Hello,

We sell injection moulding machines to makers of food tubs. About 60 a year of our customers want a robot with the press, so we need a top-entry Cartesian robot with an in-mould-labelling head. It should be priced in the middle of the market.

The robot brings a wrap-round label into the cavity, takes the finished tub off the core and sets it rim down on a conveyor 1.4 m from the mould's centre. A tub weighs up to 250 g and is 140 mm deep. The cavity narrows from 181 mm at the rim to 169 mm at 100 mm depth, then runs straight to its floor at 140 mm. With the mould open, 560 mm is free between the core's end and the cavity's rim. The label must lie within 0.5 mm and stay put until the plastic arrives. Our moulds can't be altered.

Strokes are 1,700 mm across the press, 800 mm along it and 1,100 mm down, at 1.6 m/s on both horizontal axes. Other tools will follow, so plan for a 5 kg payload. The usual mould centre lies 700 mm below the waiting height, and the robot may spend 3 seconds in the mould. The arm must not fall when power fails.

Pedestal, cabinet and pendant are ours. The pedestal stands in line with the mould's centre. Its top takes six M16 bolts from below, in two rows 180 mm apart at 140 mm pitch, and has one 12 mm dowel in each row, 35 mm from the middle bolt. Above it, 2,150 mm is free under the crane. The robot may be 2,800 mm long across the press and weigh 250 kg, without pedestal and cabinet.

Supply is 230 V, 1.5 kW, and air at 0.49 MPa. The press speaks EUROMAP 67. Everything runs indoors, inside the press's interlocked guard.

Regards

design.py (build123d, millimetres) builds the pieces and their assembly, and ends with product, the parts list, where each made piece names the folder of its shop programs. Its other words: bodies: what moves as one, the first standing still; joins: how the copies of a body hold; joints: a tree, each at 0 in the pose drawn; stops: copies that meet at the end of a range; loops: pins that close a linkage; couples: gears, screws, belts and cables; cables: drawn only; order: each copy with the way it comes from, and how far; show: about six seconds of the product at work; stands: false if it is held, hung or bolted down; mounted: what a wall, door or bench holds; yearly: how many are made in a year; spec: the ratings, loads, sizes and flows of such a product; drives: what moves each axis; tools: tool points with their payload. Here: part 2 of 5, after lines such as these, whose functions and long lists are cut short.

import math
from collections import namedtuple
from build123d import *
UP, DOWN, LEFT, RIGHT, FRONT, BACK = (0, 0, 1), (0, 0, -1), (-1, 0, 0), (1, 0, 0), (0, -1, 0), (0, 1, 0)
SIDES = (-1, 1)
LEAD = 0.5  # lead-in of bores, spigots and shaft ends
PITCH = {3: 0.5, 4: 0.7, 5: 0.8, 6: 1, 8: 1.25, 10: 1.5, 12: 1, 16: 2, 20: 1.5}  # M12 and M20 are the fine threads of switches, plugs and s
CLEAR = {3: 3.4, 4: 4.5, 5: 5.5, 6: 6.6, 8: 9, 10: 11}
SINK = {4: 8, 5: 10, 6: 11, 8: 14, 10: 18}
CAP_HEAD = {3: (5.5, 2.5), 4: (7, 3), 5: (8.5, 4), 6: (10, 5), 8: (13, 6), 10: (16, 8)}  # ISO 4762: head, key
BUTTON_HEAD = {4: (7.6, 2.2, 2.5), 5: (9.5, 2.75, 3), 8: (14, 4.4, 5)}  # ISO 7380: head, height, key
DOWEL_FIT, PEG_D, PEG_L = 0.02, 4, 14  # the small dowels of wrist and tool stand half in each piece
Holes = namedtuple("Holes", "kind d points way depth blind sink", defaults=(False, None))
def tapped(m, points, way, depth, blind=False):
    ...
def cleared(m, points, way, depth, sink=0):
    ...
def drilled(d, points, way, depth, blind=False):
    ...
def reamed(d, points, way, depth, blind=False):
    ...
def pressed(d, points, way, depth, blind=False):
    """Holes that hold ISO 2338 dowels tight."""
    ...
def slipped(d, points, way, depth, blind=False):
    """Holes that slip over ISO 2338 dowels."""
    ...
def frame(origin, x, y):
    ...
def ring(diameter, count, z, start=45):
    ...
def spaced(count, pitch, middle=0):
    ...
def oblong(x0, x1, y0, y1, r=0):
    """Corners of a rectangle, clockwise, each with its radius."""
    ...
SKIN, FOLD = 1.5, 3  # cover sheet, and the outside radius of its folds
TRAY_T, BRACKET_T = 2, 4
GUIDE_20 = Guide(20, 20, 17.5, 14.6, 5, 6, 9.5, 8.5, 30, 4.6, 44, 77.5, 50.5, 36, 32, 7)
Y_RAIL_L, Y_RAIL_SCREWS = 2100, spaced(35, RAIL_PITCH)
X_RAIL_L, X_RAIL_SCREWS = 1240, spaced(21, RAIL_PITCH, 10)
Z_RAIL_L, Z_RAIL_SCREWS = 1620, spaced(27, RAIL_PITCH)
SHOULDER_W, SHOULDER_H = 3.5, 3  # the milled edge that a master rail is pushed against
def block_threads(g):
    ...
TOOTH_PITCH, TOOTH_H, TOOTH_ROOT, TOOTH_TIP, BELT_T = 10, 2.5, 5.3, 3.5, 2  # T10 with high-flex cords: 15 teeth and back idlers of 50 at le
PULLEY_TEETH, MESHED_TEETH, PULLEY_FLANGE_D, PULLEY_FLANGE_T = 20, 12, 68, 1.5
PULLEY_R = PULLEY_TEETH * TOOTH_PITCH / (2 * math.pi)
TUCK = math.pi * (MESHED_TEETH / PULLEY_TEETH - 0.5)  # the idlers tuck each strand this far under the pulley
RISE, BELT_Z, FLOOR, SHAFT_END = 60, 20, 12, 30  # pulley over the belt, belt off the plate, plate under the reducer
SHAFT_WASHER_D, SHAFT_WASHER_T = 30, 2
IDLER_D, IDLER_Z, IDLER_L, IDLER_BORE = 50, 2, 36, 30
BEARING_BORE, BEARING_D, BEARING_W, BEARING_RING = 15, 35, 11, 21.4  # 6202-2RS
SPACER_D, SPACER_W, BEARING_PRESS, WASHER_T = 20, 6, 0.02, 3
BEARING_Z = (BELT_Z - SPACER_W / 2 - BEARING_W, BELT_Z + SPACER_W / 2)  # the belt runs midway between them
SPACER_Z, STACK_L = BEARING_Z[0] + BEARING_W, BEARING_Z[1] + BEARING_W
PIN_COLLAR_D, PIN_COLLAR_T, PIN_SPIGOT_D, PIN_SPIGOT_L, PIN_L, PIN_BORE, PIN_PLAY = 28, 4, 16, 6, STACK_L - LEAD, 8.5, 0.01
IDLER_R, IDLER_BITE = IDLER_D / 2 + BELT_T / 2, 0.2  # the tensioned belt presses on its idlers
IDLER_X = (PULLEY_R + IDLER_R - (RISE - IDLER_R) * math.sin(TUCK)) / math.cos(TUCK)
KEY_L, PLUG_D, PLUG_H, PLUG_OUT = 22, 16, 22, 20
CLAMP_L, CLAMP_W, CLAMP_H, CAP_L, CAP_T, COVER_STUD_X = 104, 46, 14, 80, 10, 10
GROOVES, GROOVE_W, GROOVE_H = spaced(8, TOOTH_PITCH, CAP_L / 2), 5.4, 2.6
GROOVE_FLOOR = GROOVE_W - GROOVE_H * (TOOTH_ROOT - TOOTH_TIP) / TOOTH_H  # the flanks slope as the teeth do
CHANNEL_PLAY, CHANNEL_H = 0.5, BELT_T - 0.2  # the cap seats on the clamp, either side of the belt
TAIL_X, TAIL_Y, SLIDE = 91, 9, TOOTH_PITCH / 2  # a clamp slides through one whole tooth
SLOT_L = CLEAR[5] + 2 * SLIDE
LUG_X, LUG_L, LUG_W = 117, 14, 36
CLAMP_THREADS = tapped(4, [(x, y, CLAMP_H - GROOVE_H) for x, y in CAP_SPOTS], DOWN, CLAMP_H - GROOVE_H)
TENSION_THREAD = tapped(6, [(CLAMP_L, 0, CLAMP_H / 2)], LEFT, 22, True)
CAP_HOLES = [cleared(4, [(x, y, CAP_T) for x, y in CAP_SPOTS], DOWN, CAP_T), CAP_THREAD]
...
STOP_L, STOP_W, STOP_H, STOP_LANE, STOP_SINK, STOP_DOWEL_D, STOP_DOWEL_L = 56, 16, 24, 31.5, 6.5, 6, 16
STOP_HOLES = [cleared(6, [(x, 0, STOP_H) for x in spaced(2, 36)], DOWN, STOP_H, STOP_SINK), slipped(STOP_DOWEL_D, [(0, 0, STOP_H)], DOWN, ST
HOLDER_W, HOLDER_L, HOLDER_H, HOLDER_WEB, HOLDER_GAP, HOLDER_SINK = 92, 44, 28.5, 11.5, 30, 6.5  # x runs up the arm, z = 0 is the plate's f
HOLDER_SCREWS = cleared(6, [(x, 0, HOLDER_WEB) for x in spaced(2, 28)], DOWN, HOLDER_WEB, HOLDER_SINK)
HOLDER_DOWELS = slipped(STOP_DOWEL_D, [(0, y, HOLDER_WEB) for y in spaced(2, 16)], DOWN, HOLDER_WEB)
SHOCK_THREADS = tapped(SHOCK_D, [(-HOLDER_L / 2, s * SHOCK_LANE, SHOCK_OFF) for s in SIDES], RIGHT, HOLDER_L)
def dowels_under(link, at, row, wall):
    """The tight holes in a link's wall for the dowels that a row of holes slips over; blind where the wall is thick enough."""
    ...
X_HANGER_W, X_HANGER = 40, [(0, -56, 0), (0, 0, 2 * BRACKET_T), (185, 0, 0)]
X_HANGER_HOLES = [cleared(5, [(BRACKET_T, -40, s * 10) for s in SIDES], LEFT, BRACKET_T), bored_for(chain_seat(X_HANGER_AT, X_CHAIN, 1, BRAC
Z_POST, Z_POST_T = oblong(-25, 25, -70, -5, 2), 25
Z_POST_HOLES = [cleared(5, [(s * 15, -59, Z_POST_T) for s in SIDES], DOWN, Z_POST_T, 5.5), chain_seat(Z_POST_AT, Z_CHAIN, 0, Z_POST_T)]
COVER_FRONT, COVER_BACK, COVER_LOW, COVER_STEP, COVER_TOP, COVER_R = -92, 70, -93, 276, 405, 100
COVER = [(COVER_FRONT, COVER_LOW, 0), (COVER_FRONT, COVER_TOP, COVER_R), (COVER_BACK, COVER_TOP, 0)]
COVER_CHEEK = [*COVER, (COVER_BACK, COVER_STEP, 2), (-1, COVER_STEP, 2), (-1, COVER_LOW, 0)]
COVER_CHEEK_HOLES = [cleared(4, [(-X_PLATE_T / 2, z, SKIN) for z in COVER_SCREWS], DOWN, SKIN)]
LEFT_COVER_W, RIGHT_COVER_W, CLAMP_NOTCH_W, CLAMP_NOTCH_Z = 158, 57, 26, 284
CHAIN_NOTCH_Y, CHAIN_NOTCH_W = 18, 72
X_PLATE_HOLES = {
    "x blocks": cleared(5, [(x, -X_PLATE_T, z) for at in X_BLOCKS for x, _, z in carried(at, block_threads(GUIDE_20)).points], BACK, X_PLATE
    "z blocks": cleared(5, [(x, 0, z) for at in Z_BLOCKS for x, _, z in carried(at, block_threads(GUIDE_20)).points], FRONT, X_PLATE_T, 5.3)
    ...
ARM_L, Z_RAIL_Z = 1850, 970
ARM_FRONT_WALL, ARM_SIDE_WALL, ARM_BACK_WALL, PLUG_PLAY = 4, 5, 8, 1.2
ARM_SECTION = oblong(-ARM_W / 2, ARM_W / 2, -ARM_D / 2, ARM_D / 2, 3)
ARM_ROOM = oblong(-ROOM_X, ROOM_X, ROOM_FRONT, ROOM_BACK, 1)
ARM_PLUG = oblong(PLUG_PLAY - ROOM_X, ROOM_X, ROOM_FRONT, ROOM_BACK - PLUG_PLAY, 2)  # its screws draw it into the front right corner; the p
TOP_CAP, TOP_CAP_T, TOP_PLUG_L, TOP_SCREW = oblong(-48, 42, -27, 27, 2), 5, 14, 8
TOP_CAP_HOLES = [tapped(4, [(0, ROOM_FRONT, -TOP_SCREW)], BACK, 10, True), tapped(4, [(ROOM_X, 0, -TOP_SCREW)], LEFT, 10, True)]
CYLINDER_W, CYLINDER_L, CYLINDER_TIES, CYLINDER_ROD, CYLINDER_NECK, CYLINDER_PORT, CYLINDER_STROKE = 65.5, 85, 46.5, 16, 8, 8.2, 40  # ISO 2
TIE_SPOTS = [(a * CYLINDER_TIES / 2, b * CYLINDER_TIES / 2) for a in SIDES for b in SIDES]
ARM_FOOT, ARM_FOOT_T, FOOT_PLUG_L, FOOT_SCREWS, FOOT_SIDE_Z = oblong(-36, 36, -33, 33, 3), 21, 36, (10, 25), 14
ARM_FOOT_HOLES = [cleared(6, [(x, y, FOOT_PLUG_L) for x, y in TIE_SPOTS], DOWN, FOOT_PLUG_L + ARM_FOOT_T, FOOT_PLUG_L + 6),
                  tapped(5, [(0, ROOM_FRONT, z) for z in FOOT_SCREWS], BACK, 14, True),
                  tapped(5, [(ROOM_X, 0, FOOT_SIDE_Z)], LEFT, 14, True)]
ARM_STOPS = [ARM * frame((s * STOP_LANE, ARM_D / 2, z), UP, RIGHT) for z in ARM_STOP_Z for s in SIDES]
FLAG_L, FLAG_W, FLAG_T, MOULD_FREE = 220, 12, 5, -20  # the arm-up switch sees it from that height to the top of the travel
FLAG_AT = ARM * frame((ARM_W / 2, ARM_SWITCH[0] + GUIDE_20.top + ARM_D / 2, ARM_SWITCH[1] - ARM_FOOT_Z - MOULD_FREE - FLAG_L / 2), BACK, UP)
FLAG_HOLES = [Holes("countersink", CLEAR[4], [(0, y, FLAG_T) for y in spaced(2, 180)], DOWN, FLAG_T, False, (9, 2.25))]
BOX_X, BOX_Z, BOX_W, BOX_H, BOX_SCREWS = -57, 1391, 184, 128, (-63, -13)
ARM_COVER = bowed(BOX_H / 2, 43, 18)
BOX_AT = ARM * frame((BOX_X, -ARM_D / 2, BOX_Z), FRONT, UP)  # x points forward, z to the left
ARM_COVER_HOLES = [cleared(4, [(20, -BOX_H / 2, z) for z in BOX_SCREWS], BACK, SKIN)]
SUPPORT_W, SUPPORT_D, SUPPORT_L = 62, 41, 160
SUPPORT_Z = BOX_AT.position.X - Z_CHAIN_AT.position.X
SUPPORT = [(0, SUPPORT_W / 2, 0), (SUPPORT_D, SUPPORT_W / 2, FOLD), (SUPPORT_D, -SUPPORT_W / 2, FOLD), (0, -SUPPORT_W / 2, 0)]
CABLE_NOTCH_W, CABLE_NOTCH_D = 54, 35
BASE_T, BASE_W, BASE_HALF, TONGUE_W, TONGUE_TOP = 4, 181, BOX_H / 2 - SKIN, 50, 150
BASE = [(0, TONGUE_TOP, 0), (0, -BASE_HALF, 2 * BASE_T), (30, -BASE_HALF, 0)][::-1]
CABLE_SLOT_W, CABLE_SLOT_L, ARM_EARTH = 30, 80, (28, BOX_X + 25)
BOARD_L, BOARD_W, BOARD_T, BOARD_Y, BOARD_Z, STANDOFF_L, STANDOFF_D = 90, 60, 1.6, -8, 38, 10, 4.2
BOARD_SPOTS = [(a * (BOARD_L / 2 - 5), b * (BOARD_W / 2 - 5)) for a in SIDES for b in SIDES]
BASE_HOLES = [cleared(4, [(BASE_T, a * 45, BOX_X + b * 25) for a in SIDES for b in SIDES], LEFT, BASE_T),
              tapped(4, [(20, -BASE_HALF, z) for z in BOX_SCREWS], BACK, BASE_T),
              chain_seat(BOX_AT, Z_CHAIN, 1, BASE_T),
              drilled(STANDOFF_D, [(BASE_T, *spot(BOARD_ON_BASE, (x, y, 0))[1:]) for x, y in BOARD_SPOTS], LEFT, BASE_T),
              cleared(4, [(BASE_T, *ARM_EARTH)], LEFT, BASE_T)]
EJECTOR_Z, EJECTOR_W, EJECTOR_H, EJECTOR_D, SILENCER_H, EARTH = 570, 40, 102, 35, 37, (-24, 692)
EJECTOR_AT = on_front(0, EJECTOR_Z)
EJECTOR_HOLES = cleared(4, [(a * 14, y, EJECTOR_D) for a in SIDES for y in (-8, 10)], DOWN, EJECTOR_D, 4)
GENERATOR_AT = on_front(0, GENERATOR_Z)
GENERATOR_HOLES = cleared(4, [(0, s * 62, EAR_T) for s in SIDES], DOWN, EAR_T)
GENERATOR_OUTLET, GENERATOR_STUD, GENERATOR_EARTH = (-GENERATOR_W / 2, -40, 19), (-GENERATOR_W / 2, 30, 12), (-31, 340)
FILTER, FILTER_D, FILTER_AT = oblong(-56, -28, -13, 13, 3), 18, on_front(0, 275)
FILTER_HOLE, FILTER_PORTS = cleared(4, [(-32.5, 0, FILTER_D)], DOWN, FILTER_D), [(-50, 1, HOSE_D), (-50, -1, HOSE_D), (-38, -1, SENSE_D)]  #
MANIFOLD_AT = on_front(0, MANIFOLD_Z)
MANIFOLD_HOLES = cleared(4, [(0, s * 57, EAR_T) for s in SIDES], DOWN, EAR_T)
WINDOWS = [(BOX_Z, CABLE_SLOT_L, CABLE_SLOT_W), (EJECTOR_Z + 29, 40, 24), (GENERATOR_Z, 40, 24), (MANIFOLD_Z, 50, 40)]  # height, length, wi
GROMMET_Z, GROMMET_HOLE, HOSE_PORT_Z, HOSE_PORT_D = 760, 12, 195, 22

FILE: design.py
BUNDLE_D, BUNDLE = 19, [(-47, -45, 347), (-59, -45, 265), (-49, -47, 193), (-42, -52, 137), (-37, -63, 88), (-54, -64, 38), (-69, -63, -2), (-77, -62, -48)]
Z_CLAMP_SEATS = clamp_seats(ARM, Z_DRIVE, Z_SPAN, ARM_SIDE_WALL)
ARM_HOLES = {
    "rail": tapped(5, [(0, ARM_D / 2, Z_RAIL_Z + z) for z in Z_RAIL_SCREWS], FRONT, ARM_BACK_WALL),
    **{f"stop {k}": threads_under(ARM, at, STOP_HOLES[0], ARM_BACK_WALL) for k, at in enumerate(ARM_STOPS)},
    **{f"stop dowel {k}": dowels_under(ARM, at, STOP_HOLES[1], ARM_BACK_WALL) for k, at in enumerate(ARM_STOPS)},
    "flag": threads_under(ARM, FLAG_AT, FLAG_HOLES[0], ARM_SIDE_WALL),
    **dict(zip(("tensioner", "lug", "anchor"), Z_CLAMP_SEATS)),
    "top front": cleared(4, [(0, -ARM_D / 2, ARM_L - TOP_SCREW)], BACK, ARM_FRONT_WALL),
    "top side": cleared(4, [(ARM_W / 2, 0, ARM_L - TOP_SCREW)], LEFT, ARM_SIDE_WALL),
    "foot front": cleared(5, [(0, -ARM_D / 2, z) for z in FOOT_SCREWS], BACK, ARM_FRONT_WALL),
    "foot side": cleared(5, [(ARM_W / 2, 0, FOOT_SIDE_Z)], LEFT, ARM_SIDE_WALL),
    "base": threads_under(ARM, BOX_AT, BASE_HOLES[0], ARM_FRONT_WALL),
    "earth stud": threads_under(ARM, BOX_AT, BASE_HOLES[4], ARM_FRONT_WALL),
    "ejector": threads_under(ARM, EJECTOR_AT, EJECTOR_HOLES, ARM_FRONT_WALL),
    "generator": threads_under(ARM, GENERATOR_AT, GENERATOR_HOLES, ARM_FRONT_WALL),
    "manifold": threads_under(ARM, MANIFOLD_AT, MANIFOLD_HOLES, ARM_FRONT_WALL),
    "filter": threads_under(ARM, FILTER_AT, FILTER_HOLE, ARM_FRONT_WALL),
    "earth": tapped(4, [(x, -ARM_D / 2, z) for x, z in (EARTH, GENERATOR_EARTH)], BACK, ARM_FRONT_WALL),
    "grommet": drilled(GROMMET_HOLE, [(0, -ARM_D / 2, GROMMET_Z)], BACK, ARM_FRONT_WALL),
    "hose port": drilled(HOSE_PORT_D, [(-ARM_W / 2, -2, HOSE_PORT_Z)], RIGHT, ARM_SIDE_WALL)}

# ---------------------------------------------------------------- wrist; x to the right, y up, the pivot at the origin
MODULE, PINION_TEETH, PINION_W, PINION_FLAT, BACKLASH = 2, 25, 24, 18, 0.2
PINION_R = MODULE * PINION_TEETH / 2
PIVOT_X, PIVOT_DROP, PIVOT_D, BUSH_D, BUSH_L = 38, 70, 12, 16, 20
WRIST = ARM * frame((PIVOT_X, 0, -ARM_FOOT_T - CYLINDER_L - PIVOT_DROP), RIGHT, UP)
HOUSING_W, FORK_W, HOUSING_LEFT, HOUSING_RIGHT, HOUSING_LOW = 66, 25.2, -71, -3, -4
HOUSING = [(HOUSING_LEFT, HOUSING_LOW, 2), (HOUSING_LEFT, PIVOT_DROP, 0), (HOUSING_RIGHT, PIVOT_DROP, 0), (HOUSING_RIGHT, 22, 9), (15, 12, 12), (15, -15, 14), (-8, -15, 10), (-24, HOUSING_LOW, 10)]
RACK_W, RACK_L = 25, 70
RACK_STROKE = PINION_R * math.radians(WRIST_RANGE[1])
RACK_TOP, RACK_BACK = PIVOT_DROP - CYLINDER_NECK - RACK_STROKE, MODULE - PINION_R - RACK_W
FORK_FLOOR = RACK_BACK - 0.05
RACK_GAPS = [k * math.pi * MODULE for k in range(-7, 3)]
RACK_THREAD = tapped(10, [(-PIVOT_X, RACK_TOP, 0)], FRONT, 16, True)
SIDE_SCREWS, SIDE_T = [(-43, y) for y in (10, 44)], 10
FITTED_D, FITTED_L, FITTED_THREAD = 8, 16, 11  # ISO 7379 shoulder screws locate the mandrel's side plates
FITTED_SEAT = FITTED_L - SIDE_T + LEAD
FITTED_THREADS = [tapped(6, [(x, y, s * (HOUSING_W / 2 - FITTED_SEAT)) for x, y in SIDE_SCREWS], (0, 0, -s), FITTED_THREAD + 1, True) for s in SIDES]
TIE_THREADS = tapped(6, [(x - PIVOT_X, PIVOT_DROP, y) for x, y in TIE_SPOTS], FRONT, 13, True)
HOUSING_HOLES = [reamed(BUSH_D, [(0, 0, HOUSING_W / 2)], DOWN, HOUSING_W), TIE_THREADS, *FITTED_THREADS,
                 *(reamed(FITTED_D, [(x, y, s * HOUSING_W / 2) for x, y in SIDE_SCREWS], (0, 0, -s), FITTED_SEAT, True) for s in SIDES)]
PIVOT_PIN_L, PIVOT_PRESS, PIVOT_THREAD = HOUSING_W + 0.4, 0.02, 12
PINION_THREADS = tapped(5, [(PINION_FLAT, s * 7.5, 0) for s in SIDES], LEFT, 9, True)
PINION_PEGS = pressed(PEG_D, [(PINION_FLAT, 0, s * 7) for s in SIDES], LEFT, PEG_L / 2 + 1, True)
TOOL_PLATE, TOOL_PLATE_T = oblong(-32, 32, -42, 42, 5), 10
STOP_SPOTS, STOP_REACH = [(-22, 35), (22, -35)], (PINION_FLAT - HOUSING_RIGHT, PINION_FLAT + HOUSING_LOW)  # level and tipped down, a screw's head meets the housing before the piston bottoms
TOOL_AT = WRIST * frame((PINION_FLAT, 0, 0), DOWN, BACK)  # x points back, y up, z along the tool
GRIP_BASE, GRIP_BASE_T, GRIP_SPOTS = oblong(-30, 30, -32, 32, 6), 16, [(a * 23, b * 25) for a in SIDES for b in SIDES]
GRIP_PEGS = [(s * 23, s * 12) for s in SIDES]
TOOL_PLATE_HOLES = [cleared(5, [(0, y, TOOL_PLATE_T) for _, y, _ in PINION_THREADS.points], DOWN, TOOL_PLATE_T, 5.5),
                    tapped(4, [(x, y, TOOL_PLATE_T) for x, y in GRIP_SPOTS], DOWN, TOOL_PLATE_T),
                    tapped(6, [(x, y, TOOL_PLATE_T) for x, y in STOP_SPOTS], DOWN, TOOL_PLATE_T),
                    slipped(PEG_D, [(z, 0, TOOL_PLATE_T) for _, _, z in PINION_PEGS.points], DOWN, TOOL_PLATE_T),
                    pressed(PEG_D, [(x, y, TOOL_PLATE_T) for x, y in GRIP_PEGS], DOWN, TOOL_PLATE_T)]
NOSE_D, NOSE_L, NOSE_SCREW, AIR_D, CUP_D, CUP_L = 56, 28, 20, 4.2, 30, 13
GRIP_SEAL, GRIP_GLAND = (6, 1.5), (9.5, 1.2)  # an O-ring between base and nose, squeezed 20%
GRIP_PORT = tapped(5, [(GRIP_BASE[0][0], 0, GRIP_BASE_T / 2)], RIGHT, 6)
GRIP_BASE_HOLES = [cleared(4, [(x, y, GRIP_BASE_T) for x, y in GRIP_SPOTS], DOWN, GRIP_BASE_T),
                   tapped(4, [(0, s * NOSE_SCREW, GRIP_BASE_T) for s in SIDES], DOWN, GRIP_BASE_T),
                   slipped(PEG_D, [(x, y, 0) for x, y in GRIP_PEGS], UP, PEG_L / 2 + 1, True),
                   Holes("drill", AIR_D, [(0, 0, GRIP_BASE_T)], DOWN, 11, True, GRIP_GLAND), drilled(AIR_D, GRIP_PORT.points, RIGHT, 30, True), GRIP_PORT]
CUP_THREAD = tapped(5, [(0, 0, NOSE_L)], DOWN, 8)
NOSE_HOLES = [cleared(4, [(0, s * NOSE_SCREW, NOSE_L) for s in SIDES], DOWN, NOSE_L, 6)]

# ---------------------------------------------------------------- label mandrel; z runs from its back to its tip
MANDREL_Y, SIDE_LEFT = 8, -101
SIDE_PLATE = [(SIDE_LEFT, -30, 0), (SIDE_LEFT, 52, 0), (-32, 52, 6), (-32, 0, 6), (-50, 0, 9), (-56, -30, 4)]
SIDE_THREADS = tapped(5, [(SIDE_LEFT, MANDREL_Y + s * 24, SIDE_T / 2) for s in SIDES], RIGHT, 14, True)
SIDE_PEG = pressed(PEG_D, [(SIDE_LEFT, MANDREL_Y, SIDE_T / 2)], RIGHT, PEG_L / 2 + 1, True)
SIDE_HOLES = [reamed(FITTED_D, [(x, y, SIDE_T) for x, y in SIDE_SCREWS], DOWN, SIDE_T), SIDE_THREADS, SIDE_PEG]
CROSS_PLATE, CROSS_PLATE_T = oblong(-44, 44, -62, 62, 10), 8
CROSS_AT = WRIST * frame((SIDE_LEFT, MANDREL_Y, 0), UP, BACK)
# The posts are solid, ribbed insulators
POST_SPOTS, POST_D, POST_L, POST_ROOT, POST_FLATS = [(a * 30, b * 52) for a in SIDES for b in SIDES], 20, 72, 12, 17
POST_GROOVES, POST_GROOVE_W, POST_SPIGOT, POST_PLAY = range(4, 61, 7), 4, 4, 0.05
POST_STUD, POST_STUD_L, POST_RELIEF, POST_INSERT_D, POST_INSERT_L = 10, 18, (8, 2.5), 7, 12
CROSS_HOLES = [reamed(POST_ROOT, [(x, y, CROSS_PLATE_T) for x, y in POST_SPOTS], DOWN, POST_SPIGOT + LEAD, True),
               cleared(6, [(x, y, CROSS_PLATE_T - POST_SPIGOT - LEAD) for x, y in POST_SPOTS], DOWN, CROSS_PLATE_T - POST_SPIGOT - LEAD),
               slipped(PEG_D, [(a * (HOUSING_W + SIDE_T) / 2, 0, CROSS_PLATE_T) for a in SIDES], DOWN, CROSS_PLATE_T),
               cleared(5, [(a * (HOUSING_W + SIDE_T) / 2, y - MANDREL_Y, CROSS_PLATE_T) for a in SIDES for _, y, _ in SIDE_THREADS.points], DOWN, CROSS_PLATE_T),
               drilled(40, [(0, 0, CROSS_PLATE_T)], DOWN, CROSS_PLATE_T)]
MANDREL = CROSS_AT * Pos(0, 0, CROSS_PLATE_T + POST_L)
MANDREL_D, MANDREL_TIP_D, MANDREL_BORE, RING_T, CORE_L = 178, 166, 100, 6, 102
CORE_D, CORE_DEEP, PLENUM_L, SUCTION_Z, SUCTION_D = 140, 65, 17, 92, 3
WAIST, WAIST_DEEP, PORE_D, HEM_Z = (7, 95), 1, 2, 10  # the core's waist leads the vacuum under the whole lining, to its grooves and to the label's back edge
RING_SPIGOT_D, RING_SPIGOT_L, RING_PLAY = 106, 3, 0.1
LINING_PLAY, LINING_GROOVES, LINING_GROOVE = 0.2, (28, 50, 72), (1.3, 0.7)
NECK_D, NECK_L, TIP_T, TIP_SPIGOT, TIP_SINK = 148, 12, 14, 3, 12
TERMINAL, BOOT_D, BOOT_L = (80, 0), 14, 14  # under a silicone boot, 75 from the nearest earthed metal
CORD, GLAND_W, GLAND_H = 2, 2.6, 1.6  # three O-rings close the vacuum ways, squeezed 20%
GLAND_R, LINING_L = (CORE_D + LINING_PLAY) / 2 - GLAND_H, CORE_L - LINING_PLAY
RING_HOLES = [reamed(POST_ROOT, [(x, y, 0) for x, y in POST_SPOTS], UP, RING_T), cleared(4, [(*TERMINAL, 0)], UP, RING_T)]
SUCTION_WAYS, PORE_WAYS = ring(2, 8, 0, 0), ring(2, 8, 0, 22.5)
INSERT_D, INSERT_L = 6, 10  # M5 brass inserts take the fittings
CORE_PORT = drilled(INSERT_D, [(s * 20, 0, CORE_DEEP) for s in SIDES[::-1]], UP, INSERT_L + 2, True)
CORE_THREADS = tapped(POST_STUD, [(x, y, 0) for x, y in POST_SPOTS], UP, POST_STUD_L + 3, True)
CORE_HOLES = [CORE_THREADS, drilled(AIR_D, CORE_PORT.points, UP, CORE_L - PLENUM_L - CORE_DEEP), CORE_PORT,
              *(drilled(SUCTION_D, [(x * CORE_D / 2, y * CORE_D / 2, SUCTION_Z)], (-x, -y, 0), (CORE_D - MANDREL_BORE) / 2 + 1) for x, y, _ in SUCTION_WAYS)]
TIP_THREAD = tapped(8, [(0, 0, CORE_L - PLENUM_L)], DOWN, CORE_L - PLENUM_L - CORE_DEEP)
TERMINAL_THREAD = tapped(4, [(*TERMINAL, 0)], UP, 12, True)

# Turned outlines, as (radius, z)
IDLER_SEAT_R, IDLER_END = (BEARING_D - BEARING_PRESS) / 2, IDLER_Z + IDLER_L
IDLER_OUTSIDE = [(IDLER_D / 2 - LEAD, IDLER_Z), (IDLER_D / 2, IDLER_Z + LEAD), (IDLER_D / 2, IDLER_END - LEAD), (IDLER_D / 2 - LEAD, IDLER_END)]
IDLER_INSIDE = [(IDLER_SEAT_R + LEAD, IDLER_END), (IDLER_SEAT_R, IDLER_END - LEAD), (IDLER_SEAT_R, BEARING_Z[1]), (IDLER_BORE / 2, BEARING_Z[1]),
                (IDLER_BORE / 2, BEARING_Z[0] + BEARING_W), (IDLER_SEAT_R, BEARING_Z[0] + BEARING_W), (IDLER_SEAT_R, IDLER_Z + LEAD), (IDLER_SEAT_R + LEAD, IDLER_Z)]
PIN_R = (BEARING_BORE - PIN_PLAY) / 2
SPIGOT_R = PIN_SPIGOT_D / 2 - PIN_PLAY
PIN_SPIGOT = [(SPIGOT_R - LEAD, -PIN_SPIGOT_L), (SPIGOT_R, LEAD - PIN_SPIGOT_L), (SPIGOT_R, 0), (PIN_COLLAR_D / 2, 0)]
PIN_SHAFT = [(PIN_COLLAR_D / 2, PIN_COLLAR_T), (SPACER_D / 2, PIN_COLLAR_T), (SPACER_D / 2, BEARING_Z[0]), (PIN_R, BEARING_Z[0]), (PIN_R, PIN_L - LEAD), (PIN_R - LEAD, PIN_L)]


def chamfered(diameter, z0, z1):
    return [(diameter / 2 - LEAD, z0), (diameter / 2, z0 + LEAD), (diameter / 2, z1 - LEAD), (diameter / 2 - LEAD, z1)]


POST_NECK, POST_END = POST_L + RING_T - LEAD, POST_L + RING_T + POST_STUD_L
POST_R = (POST_ROOT - POST_PLAY) / 2
POST_FOOT = [(POST_R - LEAD, -POST_SPIGOT), (POST_R, LEAD - POST_SPIGOT), (POST_R, 0), (POST_D / 2, 0)]
POST_HEAD = [(POST_D / 2, POST_L), (POST_R, POST_L), (POST_R, POST_NECK - LEAD), (POST_R - LEAD, POST_NECK), (POST_STUD / 2, POST_NECK), (POST_STUD / 2, POST_END - 1), (POST_STUD / 2 - 1, POST_END)]
POST_CUTS = [*((z, z + POST_GROOVE_W, POST_ROOT / 2) for z in POST_GROOVES), (POST_NECK, POST_NECK + POST_RELIEF[1], POST_RELIEF[0] / 2)]  # from, to, root radius
RING_R = (RING_SPIGOT_D - RING_PLAY) / 2
RING_OUTSIDE = [*chamfered(MANDREL_D, 0, RING_T), (RING_R, RING_T), (RING_R, RING_T + RING_SPIGOT_L - LEAD), (RING_R - LEAD, RING_T + RING_SPIGOT_L)]
CORE_INSIDE = [(RING_SPIGOT_D / 2, 0), (RING_SPIGOT_D / 2, RING_SPIGOT_L + LEAD), (MANDREL_BORE / 2, RING_SPIGOT_L + LEAD), (MANDREL_BORE / 2, CORE_DEEP)]
CORE_OUTSIDE = [(GLAND_R, 0), (GLAND_R, GLAND_W), (CORE_D / 2, GLAND_W), (CORE_D / 2, CORE_L - GLAND_W), (GLAND_R, CORE_L - GLAND_W), (GLAND_R, CORE_L)]
PLENUM = [(MANDREL_BORE / 2 + GLAND_W, CORE_L), (MANDREL_BORE / 2 + GLAND_W, CORE_L - GLAND_H), (MANDREL_BORE / 2, CORE_L - GLAND_H), (MANDREL_BORE / 2, CORE_L - PLENUM_L)]
LINING_OUTSIDE = [(MANDREL_D / 2, 0), (MANDREL_TIP_D / 2 + 0.2, LINING_L - 3), (MANDREL_TIP_D / 2 - 3, LINING_L)]
TIP_OUTSIDE = [(MANDREL_BORE / 2 - 0.1 - LEAD, -TIP_SPIGOT), (MANDREL_BORE / 2 - 0.1, LEAD - TIP_SPIGOT), (MANDREL_BORE / 2 - 0.1, 0), (NECK_D / 2, 0), (NECK_D / 2, NECK_L),
               (MANDREL_TIP_D / 2, NECK_L), (MANDREL_TIP_D / 2, NECK_L + TIP_T - 3), (MANDREL_TIP_D / 2 - 3, NECK_L + TIP_T)]


def lining_radius(z):
    (r0, z0), (r1, z1) = LINING_OUTSIDE[:2]
    return r0 + (r1 - r0) * (z - z0) / (z1 - z0)


def pores(d, ways, z):
    """A ring of holes through the lining."""
    r = math.ceil(lining_radius(z)) + 1
    return [drilled(d, [(x * r, y * r, z)], (-x, -y, 0), r - CORE_D / 2 + 1) for x, y, _ in ways]


LINING_HOLES = [TERMINAL_THREAD, *pores(SUCTION_D, SUCTION_WAYS, SUCTION_Z),
                *(row for z in (HEM_Z, *(z + LINING_GROOVE[0] / 2 for z in LINING_GROOVES)) for row in pores(PORE_D, PORE_WAYS, z))]


# ================================================================ features
def bends(points, closed):
    """For each corner: where its arc starts, its middle, where it ends, its radius and its turn (left is positive)."""
    out = []
    for k, (x, y, r) in enumerate(points):
        here = Vector(x, y)
        if not r or not closed and k in (0, len(points) - 1):
            out.append((here, here, here, 0, 0))
            continue
        a, b = (here - Vector(points[k - 1][:2])).normalized(), (Vector(points[(k + 1) % len(points)][:2]) - here).normalized()
        turn = math.atan2(a.cross(b).Z, a.dot(b))
        run = r * math.tan(abs(turn) / 2)
        out.append((here - a * run, here + (b - a).normalized() * r * (1 / math.cos(turn / 2) - 1), here + b * run, r, turn))
    return out


def inset(points, by, closed=True):
    """The same corners, moved to the right of their run."""
    out = []
    for k, (x, y, r) in enumerate(points):
        here = Vector(x, y)
        a, b = here - Vector(points[k - 1][:2]), Vector(points[(k + 1) % len(points)][:2]) - here
        a, b = (b if not closed and k == 0 else a).normalized(), (a if not closed and k == len(points) - 1 else b).normalized()
        step = Vector(a.Y + b.Y, -a.X - b.X) * (by / (1 + a.dot(b)))
        out.append((x + step.X, y + step.Y, max(r + math.copysign(1, a.cross(b).Z) * by, 0) if r else 0))
    return out


def outline(points):
    """A sketch of straight sides and rounded corners."""
    corners = bends(points, True)
    with BuildSketch() as sketch:
        with BuildLine():
            for before, (start, middle, end, radius, _) in zip([corners[-1], *corners], corners):
                if (start - before[2]).length > 1e-6:
                    Line(before[2], start)
                if radius:
                    ThreePointArc(start, middle, end)
        make_face()
    return sketch.sketch


def slab(points, z0, z1, plane=Plane.XY, mode=Mode.ADD):
    extrude(plane.offset(z0) * outline(points), z1 - z0, dir=plane.z_dir, mode=mode)


def folded(points, thick, width):
    """Sheet whose outside follows the points, its width centred on z = 0."""
    slab([*points, *inset(points, thick, False)[::-1]], -width / 2, width / 2)


def turned(points, mode=Mode.ADD):
    revolve(Plane.XZ * outline([(r, z, 0) for r, z in points]), Axis.Z, mode=mode)


def block(x0, x1, y0, y1, z0, z1, mode=Mode.ADD):
    with Locations(((x0 + x1) / 2, (y0 + y1) / 2, (z0 + z1) / 2)):
        Box(abs(x1 - x0), abs(y1 - y0), abs(z1 - z0), mode=mode)


def pegs(diameter, points, way, length, mode=Mode.ADD):
    with Locations(*(Plane(origin=p, z_dir=way) for p in points)):
        Cylinder(diameter / 2, length, align=(Align.CENTER, Align.CENTER, Align.MIN), mode=mode)


def disc(diameter, z0, z1, mode=Mode.ADD):
    pegs(diameter, [(0, 0, min(z0, z1))], UP, abs(z1 - z0), mode)


def hexagon(across, z0, z1, mode=Mode.ADD):
    slab([(x, y, 0) for x, y, _ in ring(across / math.cos(math.pi / 6), 6, 0, 0)], z0, z1, mode=mode)


def cones(wide, narrow, points, way):
    with Locations(*(Plane(origin=p, z_dir=way) for p in points)):
        Cone(wide / 2, narrow / 2, (wide - narrow) / 2, align=(Align.CENTER, Align.CENTER, Align.MIN), mode=Mode.SUBTRACT)


def drill(rows):
    for row in rows:
        pegs(row.d, row.points, row.way, row.depth, Mode.SUBTRACT)
        if row.kind == "tap" and row.blind:  # the tap drill runs on three pitches
            pegs(row.d - PITCH[row.d], row.points, row.way, row.depth + 3 * PITCH[row.d], Mode.SUBTRACT)
        if row.kind == "ream":
            cones(row.d + 2 * LEAD, row.d, row.points, row.way)
        if row.kind == "countersink":
            cones(row.sink[0], row.d, row.points, row.way)
        elif row.sink:
            pegs(row.sink[0], row.points, row.way, row.sink[1], Mode.SUBTRACT)


def plate(points, thick, holes=(), z0=0):
    with BuildPart() as part:
        slab(points, z0, z0 + thick)
        drill(holes)
    return part.part


def wrap(points, thick, width, holes=()):
    with BuildPart() as part:
        folded(points, thick, width)
        drill(holes)
    return part.part


def sleeve(outside, bore, holes=()):
    with BuildPart() as part:
        turned([(bore / 2, outside[0][1]), *outside, (bore / 2, outside[-1][1])])
        drill(holes)
    return part.part


# ================================================================ made pieces: traverse
def make_traverse_beam():
    with BuildPart() as beam:
        with BuildSketch(Plane.XZ):
            with Locations((0, -BEAM_H / 2)):
                RectangleRounded(BEAM_W, BEAM_H, BEAM_R)
                RectangleRounded(BEAM_W - 2 * BEAM_WALL, BEAM_H - 2 * BEAM_WALL, BEAM_R - BEAM_WALL, mode=Mode.SUBTRACT)
        extrude(amount=BEAM_L / 2, both=True)
        drill(BEAM_HOLES.values())
    return beam.part


def make_rail_pad():
    with BuildPart() as pad:
        slab(PAD, -Y_RAIL_L / 2, Y_RAIL_L / 2, Plane.XZ)
        drill(PAD_HOLES)
    return pad.part

def make_sole():
    return plate(oblong(-FOOT_W / 2, FOOT_W / 2, -FOOT_L / 2, FOOT_L / 2), SOLE_T, SOLE_HOLES)


def make_foot_bar():
    return plate(oblong(-FOOT_W / 2, FOOT_W / 2, -FOOT_L / 2, FOOT_L / 2), FOOT_T, FOOT_HOLES)


def make_cam_strip():
    return plate(oblong(-CAM_W / 2, CAM_W / 2, -CAM_L / 2, CAM_L / 2), CAM_T, CAM_HOLES)


def make_end_cap_shell():
    return wrap(END_CAP, SKIN, END_CAP_W, END_CAP_HOLES)


def make_end_cap_cheek():
    return plate(END_CAP, SKIN, END_CHEEK_HOLES)


def make_end_cap_plain_cheek():
    return plate(END_CAP, SKIN)


def make_arch_shell():
    return wrap(ARCH, SKIN, ARCH_W, ARCH_HOLES)


def make_arch_cheek():
    return plate(ARCH_CHEEK, SKIN)


def make_end_block():
    start, drop = END_BLOCK_STEP
    with BuildPart() as end:
        slab(END_BLOCK, 0, END_BLOCK_T)
        block(-ARCH_W / 2, ARCH_W / 2, END_BLOCK_H - drop, END_BLOCK_H, start, END_BLOCK_T, Mode.SUBTRACT)
        drill(END_BLOCK_HOLES)
    return end.part


def make_belt_anchor():
    return plate(ANCHOR, ANCHOR_T, ANCHOR_HOLES)


def make_y_chain_tray():
    return wrap(Y_TRAY, TRAY_T, Y_TRAY_L, Y_TRAY_HOLES)


def make_connector_panel():
    with BuildPart() as panel:
        folded(PANEL, TRAY_T, PANEL_H)
        block(PANEL_MIDDLE - SOCKET_W / 2, PANEL_MIDDLE + SOCKET_W / 2, 0, TRAY_T, -SOCKET_H / 2, SOCKET_H / 2, Mode.SUBTRACT)
        drill(PANEL_HOLES)
    return panel.part


# ================================================================ made pieces: traverse carriage and crosswise beam
def make_y_carriage_plate():
    return plate(Y_PLATE, Y_PLATE_T, Y_PLATE_HOLES)


def make_y_chain_plate():
    return plate(Y_CHAIN_PLATE, Y_CHAIN_PLATE_T, Y_CHAIN_PLATE_HOLES)


def make_hood_shell():
    return wrap(HOOD, SKIN, HOOD_W, HOOD_HOLES)


def make_hood_right_cheek():
    return plate(HOOD_RIGHT, SKIN, HOOD_RIGHT_HOLES)


def make_hood_left_cheek():
    return plate(HOOD_LEFT, SKIN, HOOD_LEFT_HOLES)


def make_crosswise_beam():
    with BuildPart() as beam:
        slab(X_BEAM_SECTION, X_BEAM_FROM, X_BEAM_TO, Plane.YZ)
        for room in X_BEAM_ROOMS:
            slab(room, X_BEAM_FROM, X_BEAM_TO, Plane.YZ, Mode.SUBTRACT)
        block(X_RAIL_X - X_RAIL_L / 2, X_RAIL_X + X_RAIL_L / 2, -SHOULDER_H, 0, X_SHOULDER_Z - SHOULDER_W, X_SHOULDER_Z)
        drill(X_BEAM_HOLES.values())
    return beam.part


def make_nut_bar():
    return plate(oblong(-NUT_BAR_L / 2, NUT_BAR_L / 2, -NUT_BAR_W / 2, NUT_BAR_W / 2), NUT_BAR_T, NUT_BAR_HOLES)


def make_buffer_bracket():
    return plate(BRACKET, BRACKET_L, BRACKET_HOLES)


def make_beam_cap_shell():
    return wrap(X_CAP, SKIN, X_CAP_W, X_CAP_HOLES)


def make_beam_cap_cheek():
    return plate(X_CAP, SKIN, X_CHEEK_HOLES)


def make_beam_cap_plain_cheek():
    return plate(X_CAP, SKIN)


def make_belt_cover_shell():
    return wrap(BELT_COVER, SKIN, BELT_COVER_W, BELT_COVER_HOLES)


def make_belt_cover_cheek():
    return plate(BELT_CHEEK, SKIN)


def make_x_chain_tray():
    return wrap(X_TRAY, TRAY_T, X_TRAY_L, X_TRAY_HOLES)


def make_cable_duct():
    return wrap(DUCT, TRAY_T, DUCT_L, DUCT_HOLES)


# ================================================================ made pieces: crosswise carriage
def make_x_carriage_plate():
    with BuildPart() as part:
        slab(X_PLATE, 0, X_PLATE_T, Plane.XZ)
        drill(X_PLATE_HOLES.values())
    return part.part


def make_z_drive_block():
    return plate(Z_BLOCK, Z_BLOCK_T, Z_BLOCK_HOLES, -Z_BLOCK_T)


def make_x_motor_plate():
    return plate(MOTOR_PLATE, MOTOR_PLATE_T, MOTOR_PLATE_HOLES, -MOTOR_PLATE_T)


def make_drive_web():
    return plate(WEB, WEB_T, [*WEB_HOLES, GUARD_THREADS])


def make_pulley_guard():
    return plate(GUARD, SKIN, GUARD_HOLES)


def make_carriage_rib():
    with BuildPart() as rib:
        block(-RIB_T / 2, RIB_T / 2, -RIB_D, 0, RIB_LOW, RIB_HIGH)
        drill([RIB_THREADS, ARM_SWITCH_THREAD])
    return rib.part


def make_stop_block():
    return plate(oblong(-STOP_L / 2, STOP_L / 2, -STOP_W / 2, STOP_W / 2), STOP_H, STOP_HOLES)


def make_absorber_holder():
    with BuildPart() as holder:
        block(-HOLDER_L / 2, HOLDER_L / 2, -HOLDER_W / 2, HOLDER_W / 2, 0, HOLDER_H)
        block(-HOLDER_L / 2, HOLDER_L / 2, -HOLDER_GAP / 2, HOLDER_GAP / 2, HOLDER_WEB, HOLDER_H, Mode.SUBTRACT)  # the arm's rail passes here
        drill([HOLDER_SCREWS, HOLDER_DOWELS, SHOCK_THREADS])
    return holder.part


def make_x_chain_hanger():
    return wrap(X_HANGER, BRACKET_T, X_HANGER_W, X_HANGER_HOLES)


def make_z_chain_post():
    return plate(Z_POST, Z_POST_T, Z_POST_HOLES)


def make_left_cover_shell():
    edge = LEFT_COVER_W / 2
    with BuildPart() as shell:
        folded(COVER, SKIN, LEFT_COVER_W)
        block(COVER_FRONT - 1, COVER_BACK, CLAMP_NOTCH_Z, COVER_TOP + 1, edge - CLAMP_NOTCH_W, edge, Mode.SUBTRACT)
        block(CHAIN_NOTCH_Y, COVER_BACK, COVER_TOP - SKIN, COVER_TOP, edge - CLAMP_NOTCH_W - CHAIN_NOTCH_W, edge, Mode.SUBTRACT)
    return shell.part


def make_right_cover_shell():
    return wrap(COVER, SKIN, RIGHT_COVER_W)


def make_carriage_cheek():
    return plate(COVER_CHEEK, SKIN, COVER_CHEEK_HOLES)


# ================================================================ made pieces: shared by the three belt drives
def make_idler():
    with BuildPart() as idler:
        turned([*IDLER_OUTSIDE, *IDLER_INSIDE])
    return idler.part


def make_idler_pin():
    return sleeve([*PIN_SPIGOT, *PIN_SHAFT], PIN_BORE)


def make_idler_spacer():
    return sleeve([(SPACER_D / 2, SPACER_Z), (SPACER_D / 2, BEARING_Z[1])], BEARING_BORE + 0.1)


def make_belt_clamp():
    with BuildPart() as clamp:
        block(0, CLAMP_L, -CLAMP_W / 2, CLAMP_W / 2, 0, CLAMP_H)
        with BuildSketch(Plane.XZ):
            with Locations(*((x, CLAMP_H - GROOVE_H) for x in GROOVES)):
                Polygon((-GROOVE_FLOOR / 2, 0), (GROOVE_FLOOR / 2, 0), (GROOVE_W / 2, GROOVE_H), (-GROOVE_W / 2, GROOVE_H), align=None)
        extrude(amount=CLAMP_W / 2, both=True, mode=Mode.SUBTRACT)
        with BuildSketch():
            with Locations(*((TAIL_X, s * TAIL_Y) for s in SIDES)):
                SlotOverall(SLOT_L, CLEAR[5])
        extrude(amount=CLAMP_H, mode=Mode.SUBTRACT)
        drill([CLAMP_THREADS, TENSION_THREAD])
    return clamp.part


def make_clamp_cap(belt):
    with BuildPart() as cap:
        block(0, CAP_L, -CLAMP_W / 2, CLAMP_W / 2, 0, CAP_T)
        block(0, CAP_L, -(belt + CHANNEL_PLAY) / 2, (belt + CHANNEL_PLAY) / 2, 0, CHANNEL_H, Mode.SUBTRACT)
        drill(CAP_HOLES)
    return cap.part


def make_tension_lug():
    return plate(oblong(-LUG_L / 2, LUG_L / 2, -LUG_W / 2, LUG_W / 2), CLAMP_H, LUG_HOLES)


# ================================================================ made pieces: arm
def make_arm_tube():
    with BuildPart() as tube:
        slab(ARM_SECTION, 0, ARM_L)
        slab(ARM_ROOM, 0, ARM_L, mode=Mode.SUBTRACT)
        block(-GUIDE_20.width / 2 - SHOULDER_W, -GUIDE_20.width / 2, ARM_D / 2, ARM_D / 2 + SHOULDER_H, Z_RAIL_Z - Z_RAIL_L / 2, Z_RAIL_Z + Z_RAIL_L / 2)
        with BuildSketch(Plane.XZ.offset(ARM_D / 2)):
            for z, length, width in WINDOWS:
                with Locations((0, z)):
                    SlotOverall(length, width, rotation=90)
        extrude(amount=-ARM_FRONT_WALL, mode=Mode.SUBTRACT)
        drill(ARM_HOLES.values())
    return tube.part


def make_arm_flag():
    return plate(oblong(-FLAG_W / 2, FLAG_W / 2, -FLAG_L / 2, FLAG_L / 2), FLAG_T, FLAG_HOLES)


def make_arm_top_cap():
    with BuildPart() as cap:
        slab(TOP_CAP, 0, TOP_CAP_T)
        slab(ARM_PLUG, -TOP_PLUG_L, 0)
        chamfer(cap.edges().group_by(Axis.Z)[0], LEAD)
        drill(TOP_CAP_HOLES)
    return cap.part


def make_arm_foot():
    with BuildPart() as foot:
        slab(ARM_FOOT, -ARM_FOOT_T, 0)
        slab(ARM_PLUG, 0, FOOT_PLUG_L)
        chamfer(foot.edges().group_by(Axis.Z)[-1], LEAD)
        drill(ARM_FOOT_HOLES)
    return foot.part


def make_arm_cover_base():
    with BuildPart() as base:
        folded(BASE, BASE_T, BASE_W)
        for s in SIDES:  # the tongue that carries the chain's end stays
            block(0, BASE_T, BASE_HALF, TONGUE_TOP, SUPPORT_Z + s * TONGUE_W / 2, s * BASE_W, Mode.SUBTRACT)
        with BuildSketch(Plane.YZ):
            with Locations((0, BOX_X)):
                SlotOverall(CABLE_SLOT_L, CABLE_SLOT_W)
        extrude(amount=BASE_T, mode=Mode.SUBTRACT)
        drill(BASE_HOLES)
    return base.part


def make_arm_cover_shell():
    with BuildPart() as shell:
        folded(ARM_COVER, SKIN, BOX_W)
        block(0, CABLE_NOTCH_D, BOX_H / 2 - SKIN, BOX_H / 2, SUPPORT_Z - CABLE_NOTCH_W / 2, SUPPORT_Z + CABLE_NOTCH_W / 2, Mode.SUBTRACT)
        drill(ARM_COVER_HOLES)
    return shell.part


def make_arm_cover_cheek():
    return plate(ARM_COVER, SKIN)


def make_chain_support():
    return wrap(SUPPORT, SKIN, SUPPORT_L)


def make_terminal_board():
    with BuildPart() as board:
        slab(oblong(-BOARD_L / 2, BOARD_L / 2, -BOARD_W / 2, BOARD_W / 2), 0, BOARD_T)
        pegs(3.2, [(x, y, 0) for x, y in BOARD_SPOTS], UP, BOARD_T, Mode.SUBTRACT)
    return board.part


# ================================================================ made pieces: wrist, gripper and mandrel
def make_wrist_housing():
    with BuildPart() as housing:
        slab(HOUSING, -HOUSING_W / 2, HOUSING_W / 2)
        block(FORK_FLOOR, PINION_R, -PINION_R, PIVOT_DROP, -FORK_W / 2, FORK_W / 2, Mode.SUBTRACT)
        drill(HOUSING_HOLES)
    return housing.part


def make_wrist_rack():
    slope = math.tan(math.radians(20))
    half = lambda x: math.pi * MODULE / 4 + BACKLASH / 4 + (x + PINION_R) * slope
    root, tip = -PINION_R - 1.25 * MODULE, MODULE - PINION_R
    with BuildPart() as rack:
        block(RACK_BACK, tip, RACK_TOP - RACK_L, RACK_TOP, -RACK_W / 2, RACK_W / 2)
        for y in RACK_GAPS:
            slab([(tip, y - half(tip), 0), (root, y - half(root), 0), (root, y + half(root), 0), (tip, y + half(tip), 0)], -RACK_W / 2, RACK_W / 2, mode=Mode.SUBTRACT)
        drill([RACK_THREAD])
    return rack.part


def make_wrist_pinion():
    base, root, tip = PINION_R * math.cos(math.radians(20)), PINION_R - 1.25 * MODULE, PINION_R + MODULE
    involute = lambda r: math.tan(math.acos(base / r)) - math.acos(base / r)
    half = lambda r: (math.pi * MODULE - BACKLASH) / (4 * PINION_R) + involute(PINION_R) - involute(max(r, base))
    with BuildPart() as pinion:
        with BuildSketch():
            with BuildLine():
                for k in range(PINION_TEETH):  # one tooth points at the rack
                    middle, step = math.pi + k * 2 * math.pi / PINION_TEETH, 2 * math.pi / PINION_TEETH
                    at = lambda r, s, turn=middle: (r * math.cos(turn + s * half(r)), r * math.sin(turn + s * half(r)))
                    for s in SIDES:
                        Line(at(root, s), at(base, s))
                        ThreePointArc(at(base, s), at(PINION_R, s), at(tip, s))
                    ThreePointArc(at(tip, -1), at(tip, 0), at(tip, 1))
                    Line(at(root, 1), at(root, -1, middle + step))
            make_face()
        extrude(amount=PINION_W / 2, both=True)
        block(PINION_FLAT, tip + 1, -tip, tip, -PINION_W, PINION_W, Mode.SUBTRACT)
        disc(PIVOT_D - PIVOT_PRESS, -PINION_W / 2, PINION_W / 2, Mode.SUBTRACT)
        drill([PINION_THREADS, PINION_PEGS])
    return pinion.part


def make_pivot_pin():
    with BuildPart() as pin:
        turned([(0, -PIVOT_PIN_L / 2), *chamfered(PIVOT_D, -PIVOT_PIN_L / 2, PIVOT_PIN_L / 2), (0, PIVOT_PIN_L / 2)])
        drill(tapped(6, [(0, 0, s * PIVOT_PIN_L / 2)], (0, 0, -s), PIVOT_THREAD, True) for s in SIDES)
    return pin.part


def make_tool_plate():
    return plate(TOOL_PLATE, TOOL_PLATE_T, TOOL_PLATE_HOLES)

def make_gripper_base():
    return plate(GRIP_BASE, GRIP_BASE_T, GRIP_BASE_HOLES)


def make_gripper_nose():
    return sleeve(chamfered(NOSE_D, 0, NOSE_L), AIR_D, [*NOSE_HOLES, CUP_THREAD])


def make_mandrel_side_plate():
    return plate(SIDE_PLATE, SIDE_T, SIDE_HOLES)


def make_mandrel_cross_plate():
    return plate(CROSS_PLATE, CROSS_PLATE_T, CROSS_HOLES)


def groove(low, high, root):
    turned([(root, low), (root, high), (MANDREL_D, high), (MANDREL_D, low)], Mode.SUBTRACT)


def make_mandrel_post():
    with BuildPart() as post:
        turned([(0, -POST_SPIGOT), *POST_FOOT, *POST_HEAD, (0, POST_END)])
        for cut in POST_CUTS:
            groove(*cut)
        for s in SIDES:  # spanner flats
            block(-POST_D, POST_D, s * POST_FLATS / 2, s * POST_D, POST_GROOVES[-1] + POST_GROOVE_W, POST_L, Mode.SUBTRACT)
        disc(POST_INSERT_D, -POST_SPIGOT, POST_INSERT_L + 2 - POST_SPIGOT, Mode.SUBTRACT)
    return post.part


def make_mandrel_ring():
    return sleeve(RING_OUTSIDE, MANDREL_BORE, RING_HOLES)


def make_mandrel_core():
    with BuildPart() as core:
        turned([(0, CORE_DEEP), *CORE_INSIDE[::-1], *CORE_OUTSIDE, *PLENUM, (0, CORE_L - PLENUM_L)])
        groove(*WAIST, CORE_D / 2 - WAIST_DEEP)
        drill([*CORE_HOLES, TIP_THREAD])
    return core.part


def make_mandrel_lining():
    wide, deep = LINING_GROOVE
    with BuildPart() as lining:
        add(sleeve(LINING_OUTSIDE, CORE_D + LINING_PLAY))
        for z in LINING_GROOVES:
            groove(z, z + wide, lining_radius(z) - deep)
        drill(LINING_HOLES)
    return lining.part


def make_mandrel_tip():
    with BuildPart() as tip:
        add(sleeve(TIP_OUTSIDE, CLEAR[8]))
        disc(SINK[8], NECK_L + TIP_T - TIP_SINK, NECK_L + TIP_T, Mode.SUBTRACT)
    return tip.part


# ================================================================ bought pieces: fasteners
def make_cap_screw(m, length):
    head, key = CAP_HEAD[m]
    with BuildPart() as screw:
        turned([(0, -length), (0.4 * m, -length), (m / 2, 0.1 * m - length), (m / 2, 0), (head / 2, 0), (head / 2, 0.9 * m), (head / 2 - 0.1 * m, m), (0, m)])
        hexagon(key, 0.45 * m, m, Mode.SUBTRACT)
    return screw.part


def make_button_screw(m, length):
    head, high, key = BUTTON_HEAD[m]
    with BuildPart() as screw:
        revolve(Plane.XZ * outline([(0, -length, 0), (m / 2, -length, 0), (m / 2, 0, 0), (head / 2, 0, 0), (head / 2, 0.15 * high, 0), (0.33 * head, high, 0.6 * high), (0, high, 0)]), Axis.Z)
        hexagon(key, 0.4 * high, high, Mode.SUBTRACT)
    return screw.part


def make_shoulder_screw():
    with BuildPart() as screw:
        turned([(0, -FITTED_L - FITTED_THREAD), (3, -FITTED_L - FITTED_THREAD), (3, -FITTED_L), (FITTED_D / 2 - 0.01, -FITTED_L), (FITTED_D / 2 - 0.01, 0), (6.5, 0), (6.5, 5), (6, 5.5), (0, 5.5)])
        hexagon(4, 2.2, 5.5, Mode.SUBTRACT)
    return screw.part


def make_countersunk_screw(m, length):
    with BuildPart() as screw:
        turned([(0, -length), (m / 2, -length), (m / 2, -0.62 * m), (1.12 * m, 0), (0, 0)])
        hexagon(BUTTON_HEAD[m][2], -0.45 * m, 0, Mode.SUBTRACT)
    return screw.part


def make_hex_bolt(m, length, across, high):
    with BuildPart() as bolt:
        hexagon(across, 0, high)
        disc(m, -length, 0)
    return bolt.part


def make_nut(m, across, high):
    with BuildPart() as nut:
        hexagon(across, 0, high)
        disc(m, 0, high, Mode.SUBTRACT)
    return nut.part


def make_lock_nut():
    with BuildPart() as nut:
        hexagon(8, 0, 4.7)
        turned([(0, 4.7), (3.75, 4.7), (3.2, 6.2), (0, 6.2)])
        disc(5, 0, 6.2, Mode.SUBTRACT)
    return nut.part


def make_washer(bore, outside, thick):
    return sleeve([(outside / 2, 0), (outside / 2, thick)], bore)


def make_insert(m, outside, length):
    return sleeve([(outside / 2, -length), (outside / 2, 0)], m)


def make_o_ring(bore, cord):
    with BuildPart() as seal:
        Torus((bore + cord) / 2, cord / 2)
    return seal.part


def make_stand_off(m, across, length, stud_length, deep):
    with BuildPart() as post:
        hexagon(across, 0, length)
        disc(m, -stud_length, 0)
        disc(m, length - deep, length, Mode.SUBTRACT)
    return post.part


def make_threaded_rod(m, length):
    return sleeve(chamfered(m, -length, 0), 0)


def make_dowel(diameter, length):
    return sleeve(chamfered(diameter, 0, length), 0)


# ================================================================ bought pieces: guides and drives
def rail_section(g, play):
    w, n, h = g.width / 2 + play, g.waist / 2 + play, g.height
    side = [(w, -play), (w, 0.45 * h), (n, 0.58 * h), (n, 0.68 * h), (w, 0.8 * h), (w, 0.95 * h + play), (w - 0.05 * h, h + play)]
    return [(y, z, 0) for y, z in side] + [(-y, z, 0) for y, z in side[::-1]]


def make_rail(g, length, screws):
    with BuildPart() as rail:
        slab(rail_section(g, 0), -length / 2, length / 2, Plane.YZ)
        drill([Holes("drill", g.hole, [(x, 0, g.height) for x in screws], DOWN, g.height, False, (g.head, g.sink))])
    return rail.part


def make_guide_block(g):
    with BuildPart() as body:
        block(-g.steel / 2, g.steel / 2, -g.across / 2, g.across / 2, g.gap, g.top)
        chamfer(body.edges().filter_by(Axis.X).group_by(Axis.Z)[-1], 0.6)
        block(-g.length / 2, g.length / 2, 0.7 - g.across / 2, g.across / 2 - 0.7, g.gap, g.top - 1.2)  # ball returns and wipers
        slab(rail_section(g, 0.1), -g.length, g.length, Plane.YZ, Mode.SUBTRACT)
        for diameter, length in ((6, 3), (4, 6)):  # grease nipple
            pegs(diameter, [(g.length / 2, 0, (g.top + g.height) / 2)], RIGHT, length)
        drill([block_threads(g)])
    return body.part


def make_bearing_ring(outer):
    return make_washer(BEARING_RING + 0.1, BEARING_D, BEARING_W) if outer else make_washer(BEARING_BORE, BEARING_RING, BEARING_W)


def pulley_start(belt):
    return BELT_Z - belt / 2 - 2 * PULLEY_FLANGE_T


def make_pulley(size, belt):
    low, tip = pulley_start(belt), PULLEY_R - BELT_T / 2
    high, teeth = 2 * BELT_Z - low, []
    for k in range(PULLEY_TEETH):
        for r, half in ((tip, -TOOTH_ROOT / 2), (tip - GROOVE_H, -TOOTH_TIP / 2), (tip - GROOVE_H, TOOTH_TIP / 2), (tip, TOOTH_ROOT / 2)):
            turn = 2 * math.pi * k / PULLEY_TEETH + math.asin(half / r)
            teeth.append((r * math.cos(turn), r * math.sin(turn), 0))
    with BuildPart() as pulley:
        slab(teeth, low, high)
        disc(PULLEY_FLANGE_D, low, low + PULLEY_FLANGE_T)
        disc(PULLEY_FLANGE_D, high - PULLEY_FLANGE_T, high)
        disc(size.shaft + 0.02, low, high, Mode.SUBTRACT)
        disc(SHAFT_WASHER_D + 1, SHAFT_END + LEAD, high + 1, Mode.SUBTRACT)
        block(0, size.shaft / 2 + size.key / 2, -size.key / 2 - 0.01, size.key / 2 + 0.01, low, SHAFT_END + LEAD, Mode.SUBTRACT)
    return pulley.part


def make_key(size):
    with BuildPart() as key:
        with BuildSketch(Plane.YZ.offset(size.shaft / 2 - 0.6 * size.key)):
            with Locations((0, SHAFT_END - 2 - KEY_L / 2)):
                SlotOverall(KEY_L, size.key, rotation=90)
        extrude(amount=size.key)
    return key.part


def belt_teeth(span):
    return [span[0] - GROOVES[-1] + k * TOOTH_PITCH for k in range(round((span[1] - span[0] + 2 * GROOVES[-1]) / TOOTH_PITCH) + 1)]


def make_belt_run(span, width):
    """The belt between its clamps. The loop that travels with the carriage is drawn as a second part of it."""
    land, teeth = -RISE - BELT_T / 2, belt_teeth(span)
    under = [(x + dx, y, 0) for x in teeth for dx, y in ((-TOOTH_ROOT / 2, land), (-TOOTH_TIP / 2, land - TOOTH_H), (TOOTH_TIP / 2, land - TOOTH_H), (TOOTH_ROOT / 2, land))]
    with BuildPart() as belt:
        with BuildSketch(Plane.XY.offset(BELT_Z)):
            Polygon(*(p[:2] for p in under), (under[-1][0], land + BELT_T), (under[0][0], land + BELT_T), align=None)
        extrude(amount=width / 2, both=True)
    return belt.part


def loop_place(run):
    """A place on the loop's pitch line, that far from the top of the pulley; y points to the belt's back."""
    wrapped = MESHED_TEETH * TOOTH_PITCH / 2
    free = wrapped + (RISE - IDLER_R) * math.cos(TUCK) - IDLER_X * math.sin(TUCK)
    side, run = math.copysign(1, run), abs(run)
    pulley, straight, idler = min(run, wrapped), min(max(run, wrapped), free) - wrapped, max(run - free, 0)
    return Rot(0, 0, -side * math.degrees(pulley / PULLEY_R)) * Pos(side * straight, PULLEY_R + IDLER_R) * Rot(0, 0, side * math.degrees(idler / IDLER_R)) * Pos(0, -IDLER_R)


def make_belt_loop(width):
    far, r, land = IDLER_X + 1, PULLEY_R, -BELT_T / 2
    top, foot = ((r + y * math.sin(TUCK)) / math.cos(TUCK) for y in (r, -RISE))
    middle = [(-far, -RISE, 0), (-foot, -RISE, IDLER_R), (-top, r, r), (top, r, r), (foot, -RISE, IDLER_R), (far, -RISE, 0)]
    with BuildPart() as loop:
        slab([*inset(middle, -BELT_T / 2 + 0.02, False), *inset(middle, BELT_T / 2 - 0.02, False)[::-1]], BELT_Z - width / 2, BELT_Z + width / 2)
        with BuildSketch(Plane.XY.offset(BELT_Z)):
            with Locations(*map(loop_place, spaced(21, TOOTH_PITCH))):
                Polygon((-TOOTH_ROOT / 2, 0), (-TOOTH_ROOT / 2, land), (-TOOTH_TIP / 2, land - TOOTH_H), (TOOTH_TIP / 2, land - TOOTH_H), (TOOTH_ROOT / 2, land), (TOOTH_ROOT / 2, 0), align=None)
        extrude(amount=width / 2, both=True)
        block(-far, far, -2 * RISE, BELT_T / 2 + 0.3 - RISE, 0, 2 * BELT_Z, Mode.SUBTRACT)
    return loop.part


def reducer_threads(size):
    return [tapped(size.screw, ring(size.circle, 4, -FLOOR), DOWN, 12), tapped(size.screw, ring(size.motor_circle, 4, motor_face(size)), UP, 14)]


def motor_face(size):
    return -FLOOR - size.body - size.adapter
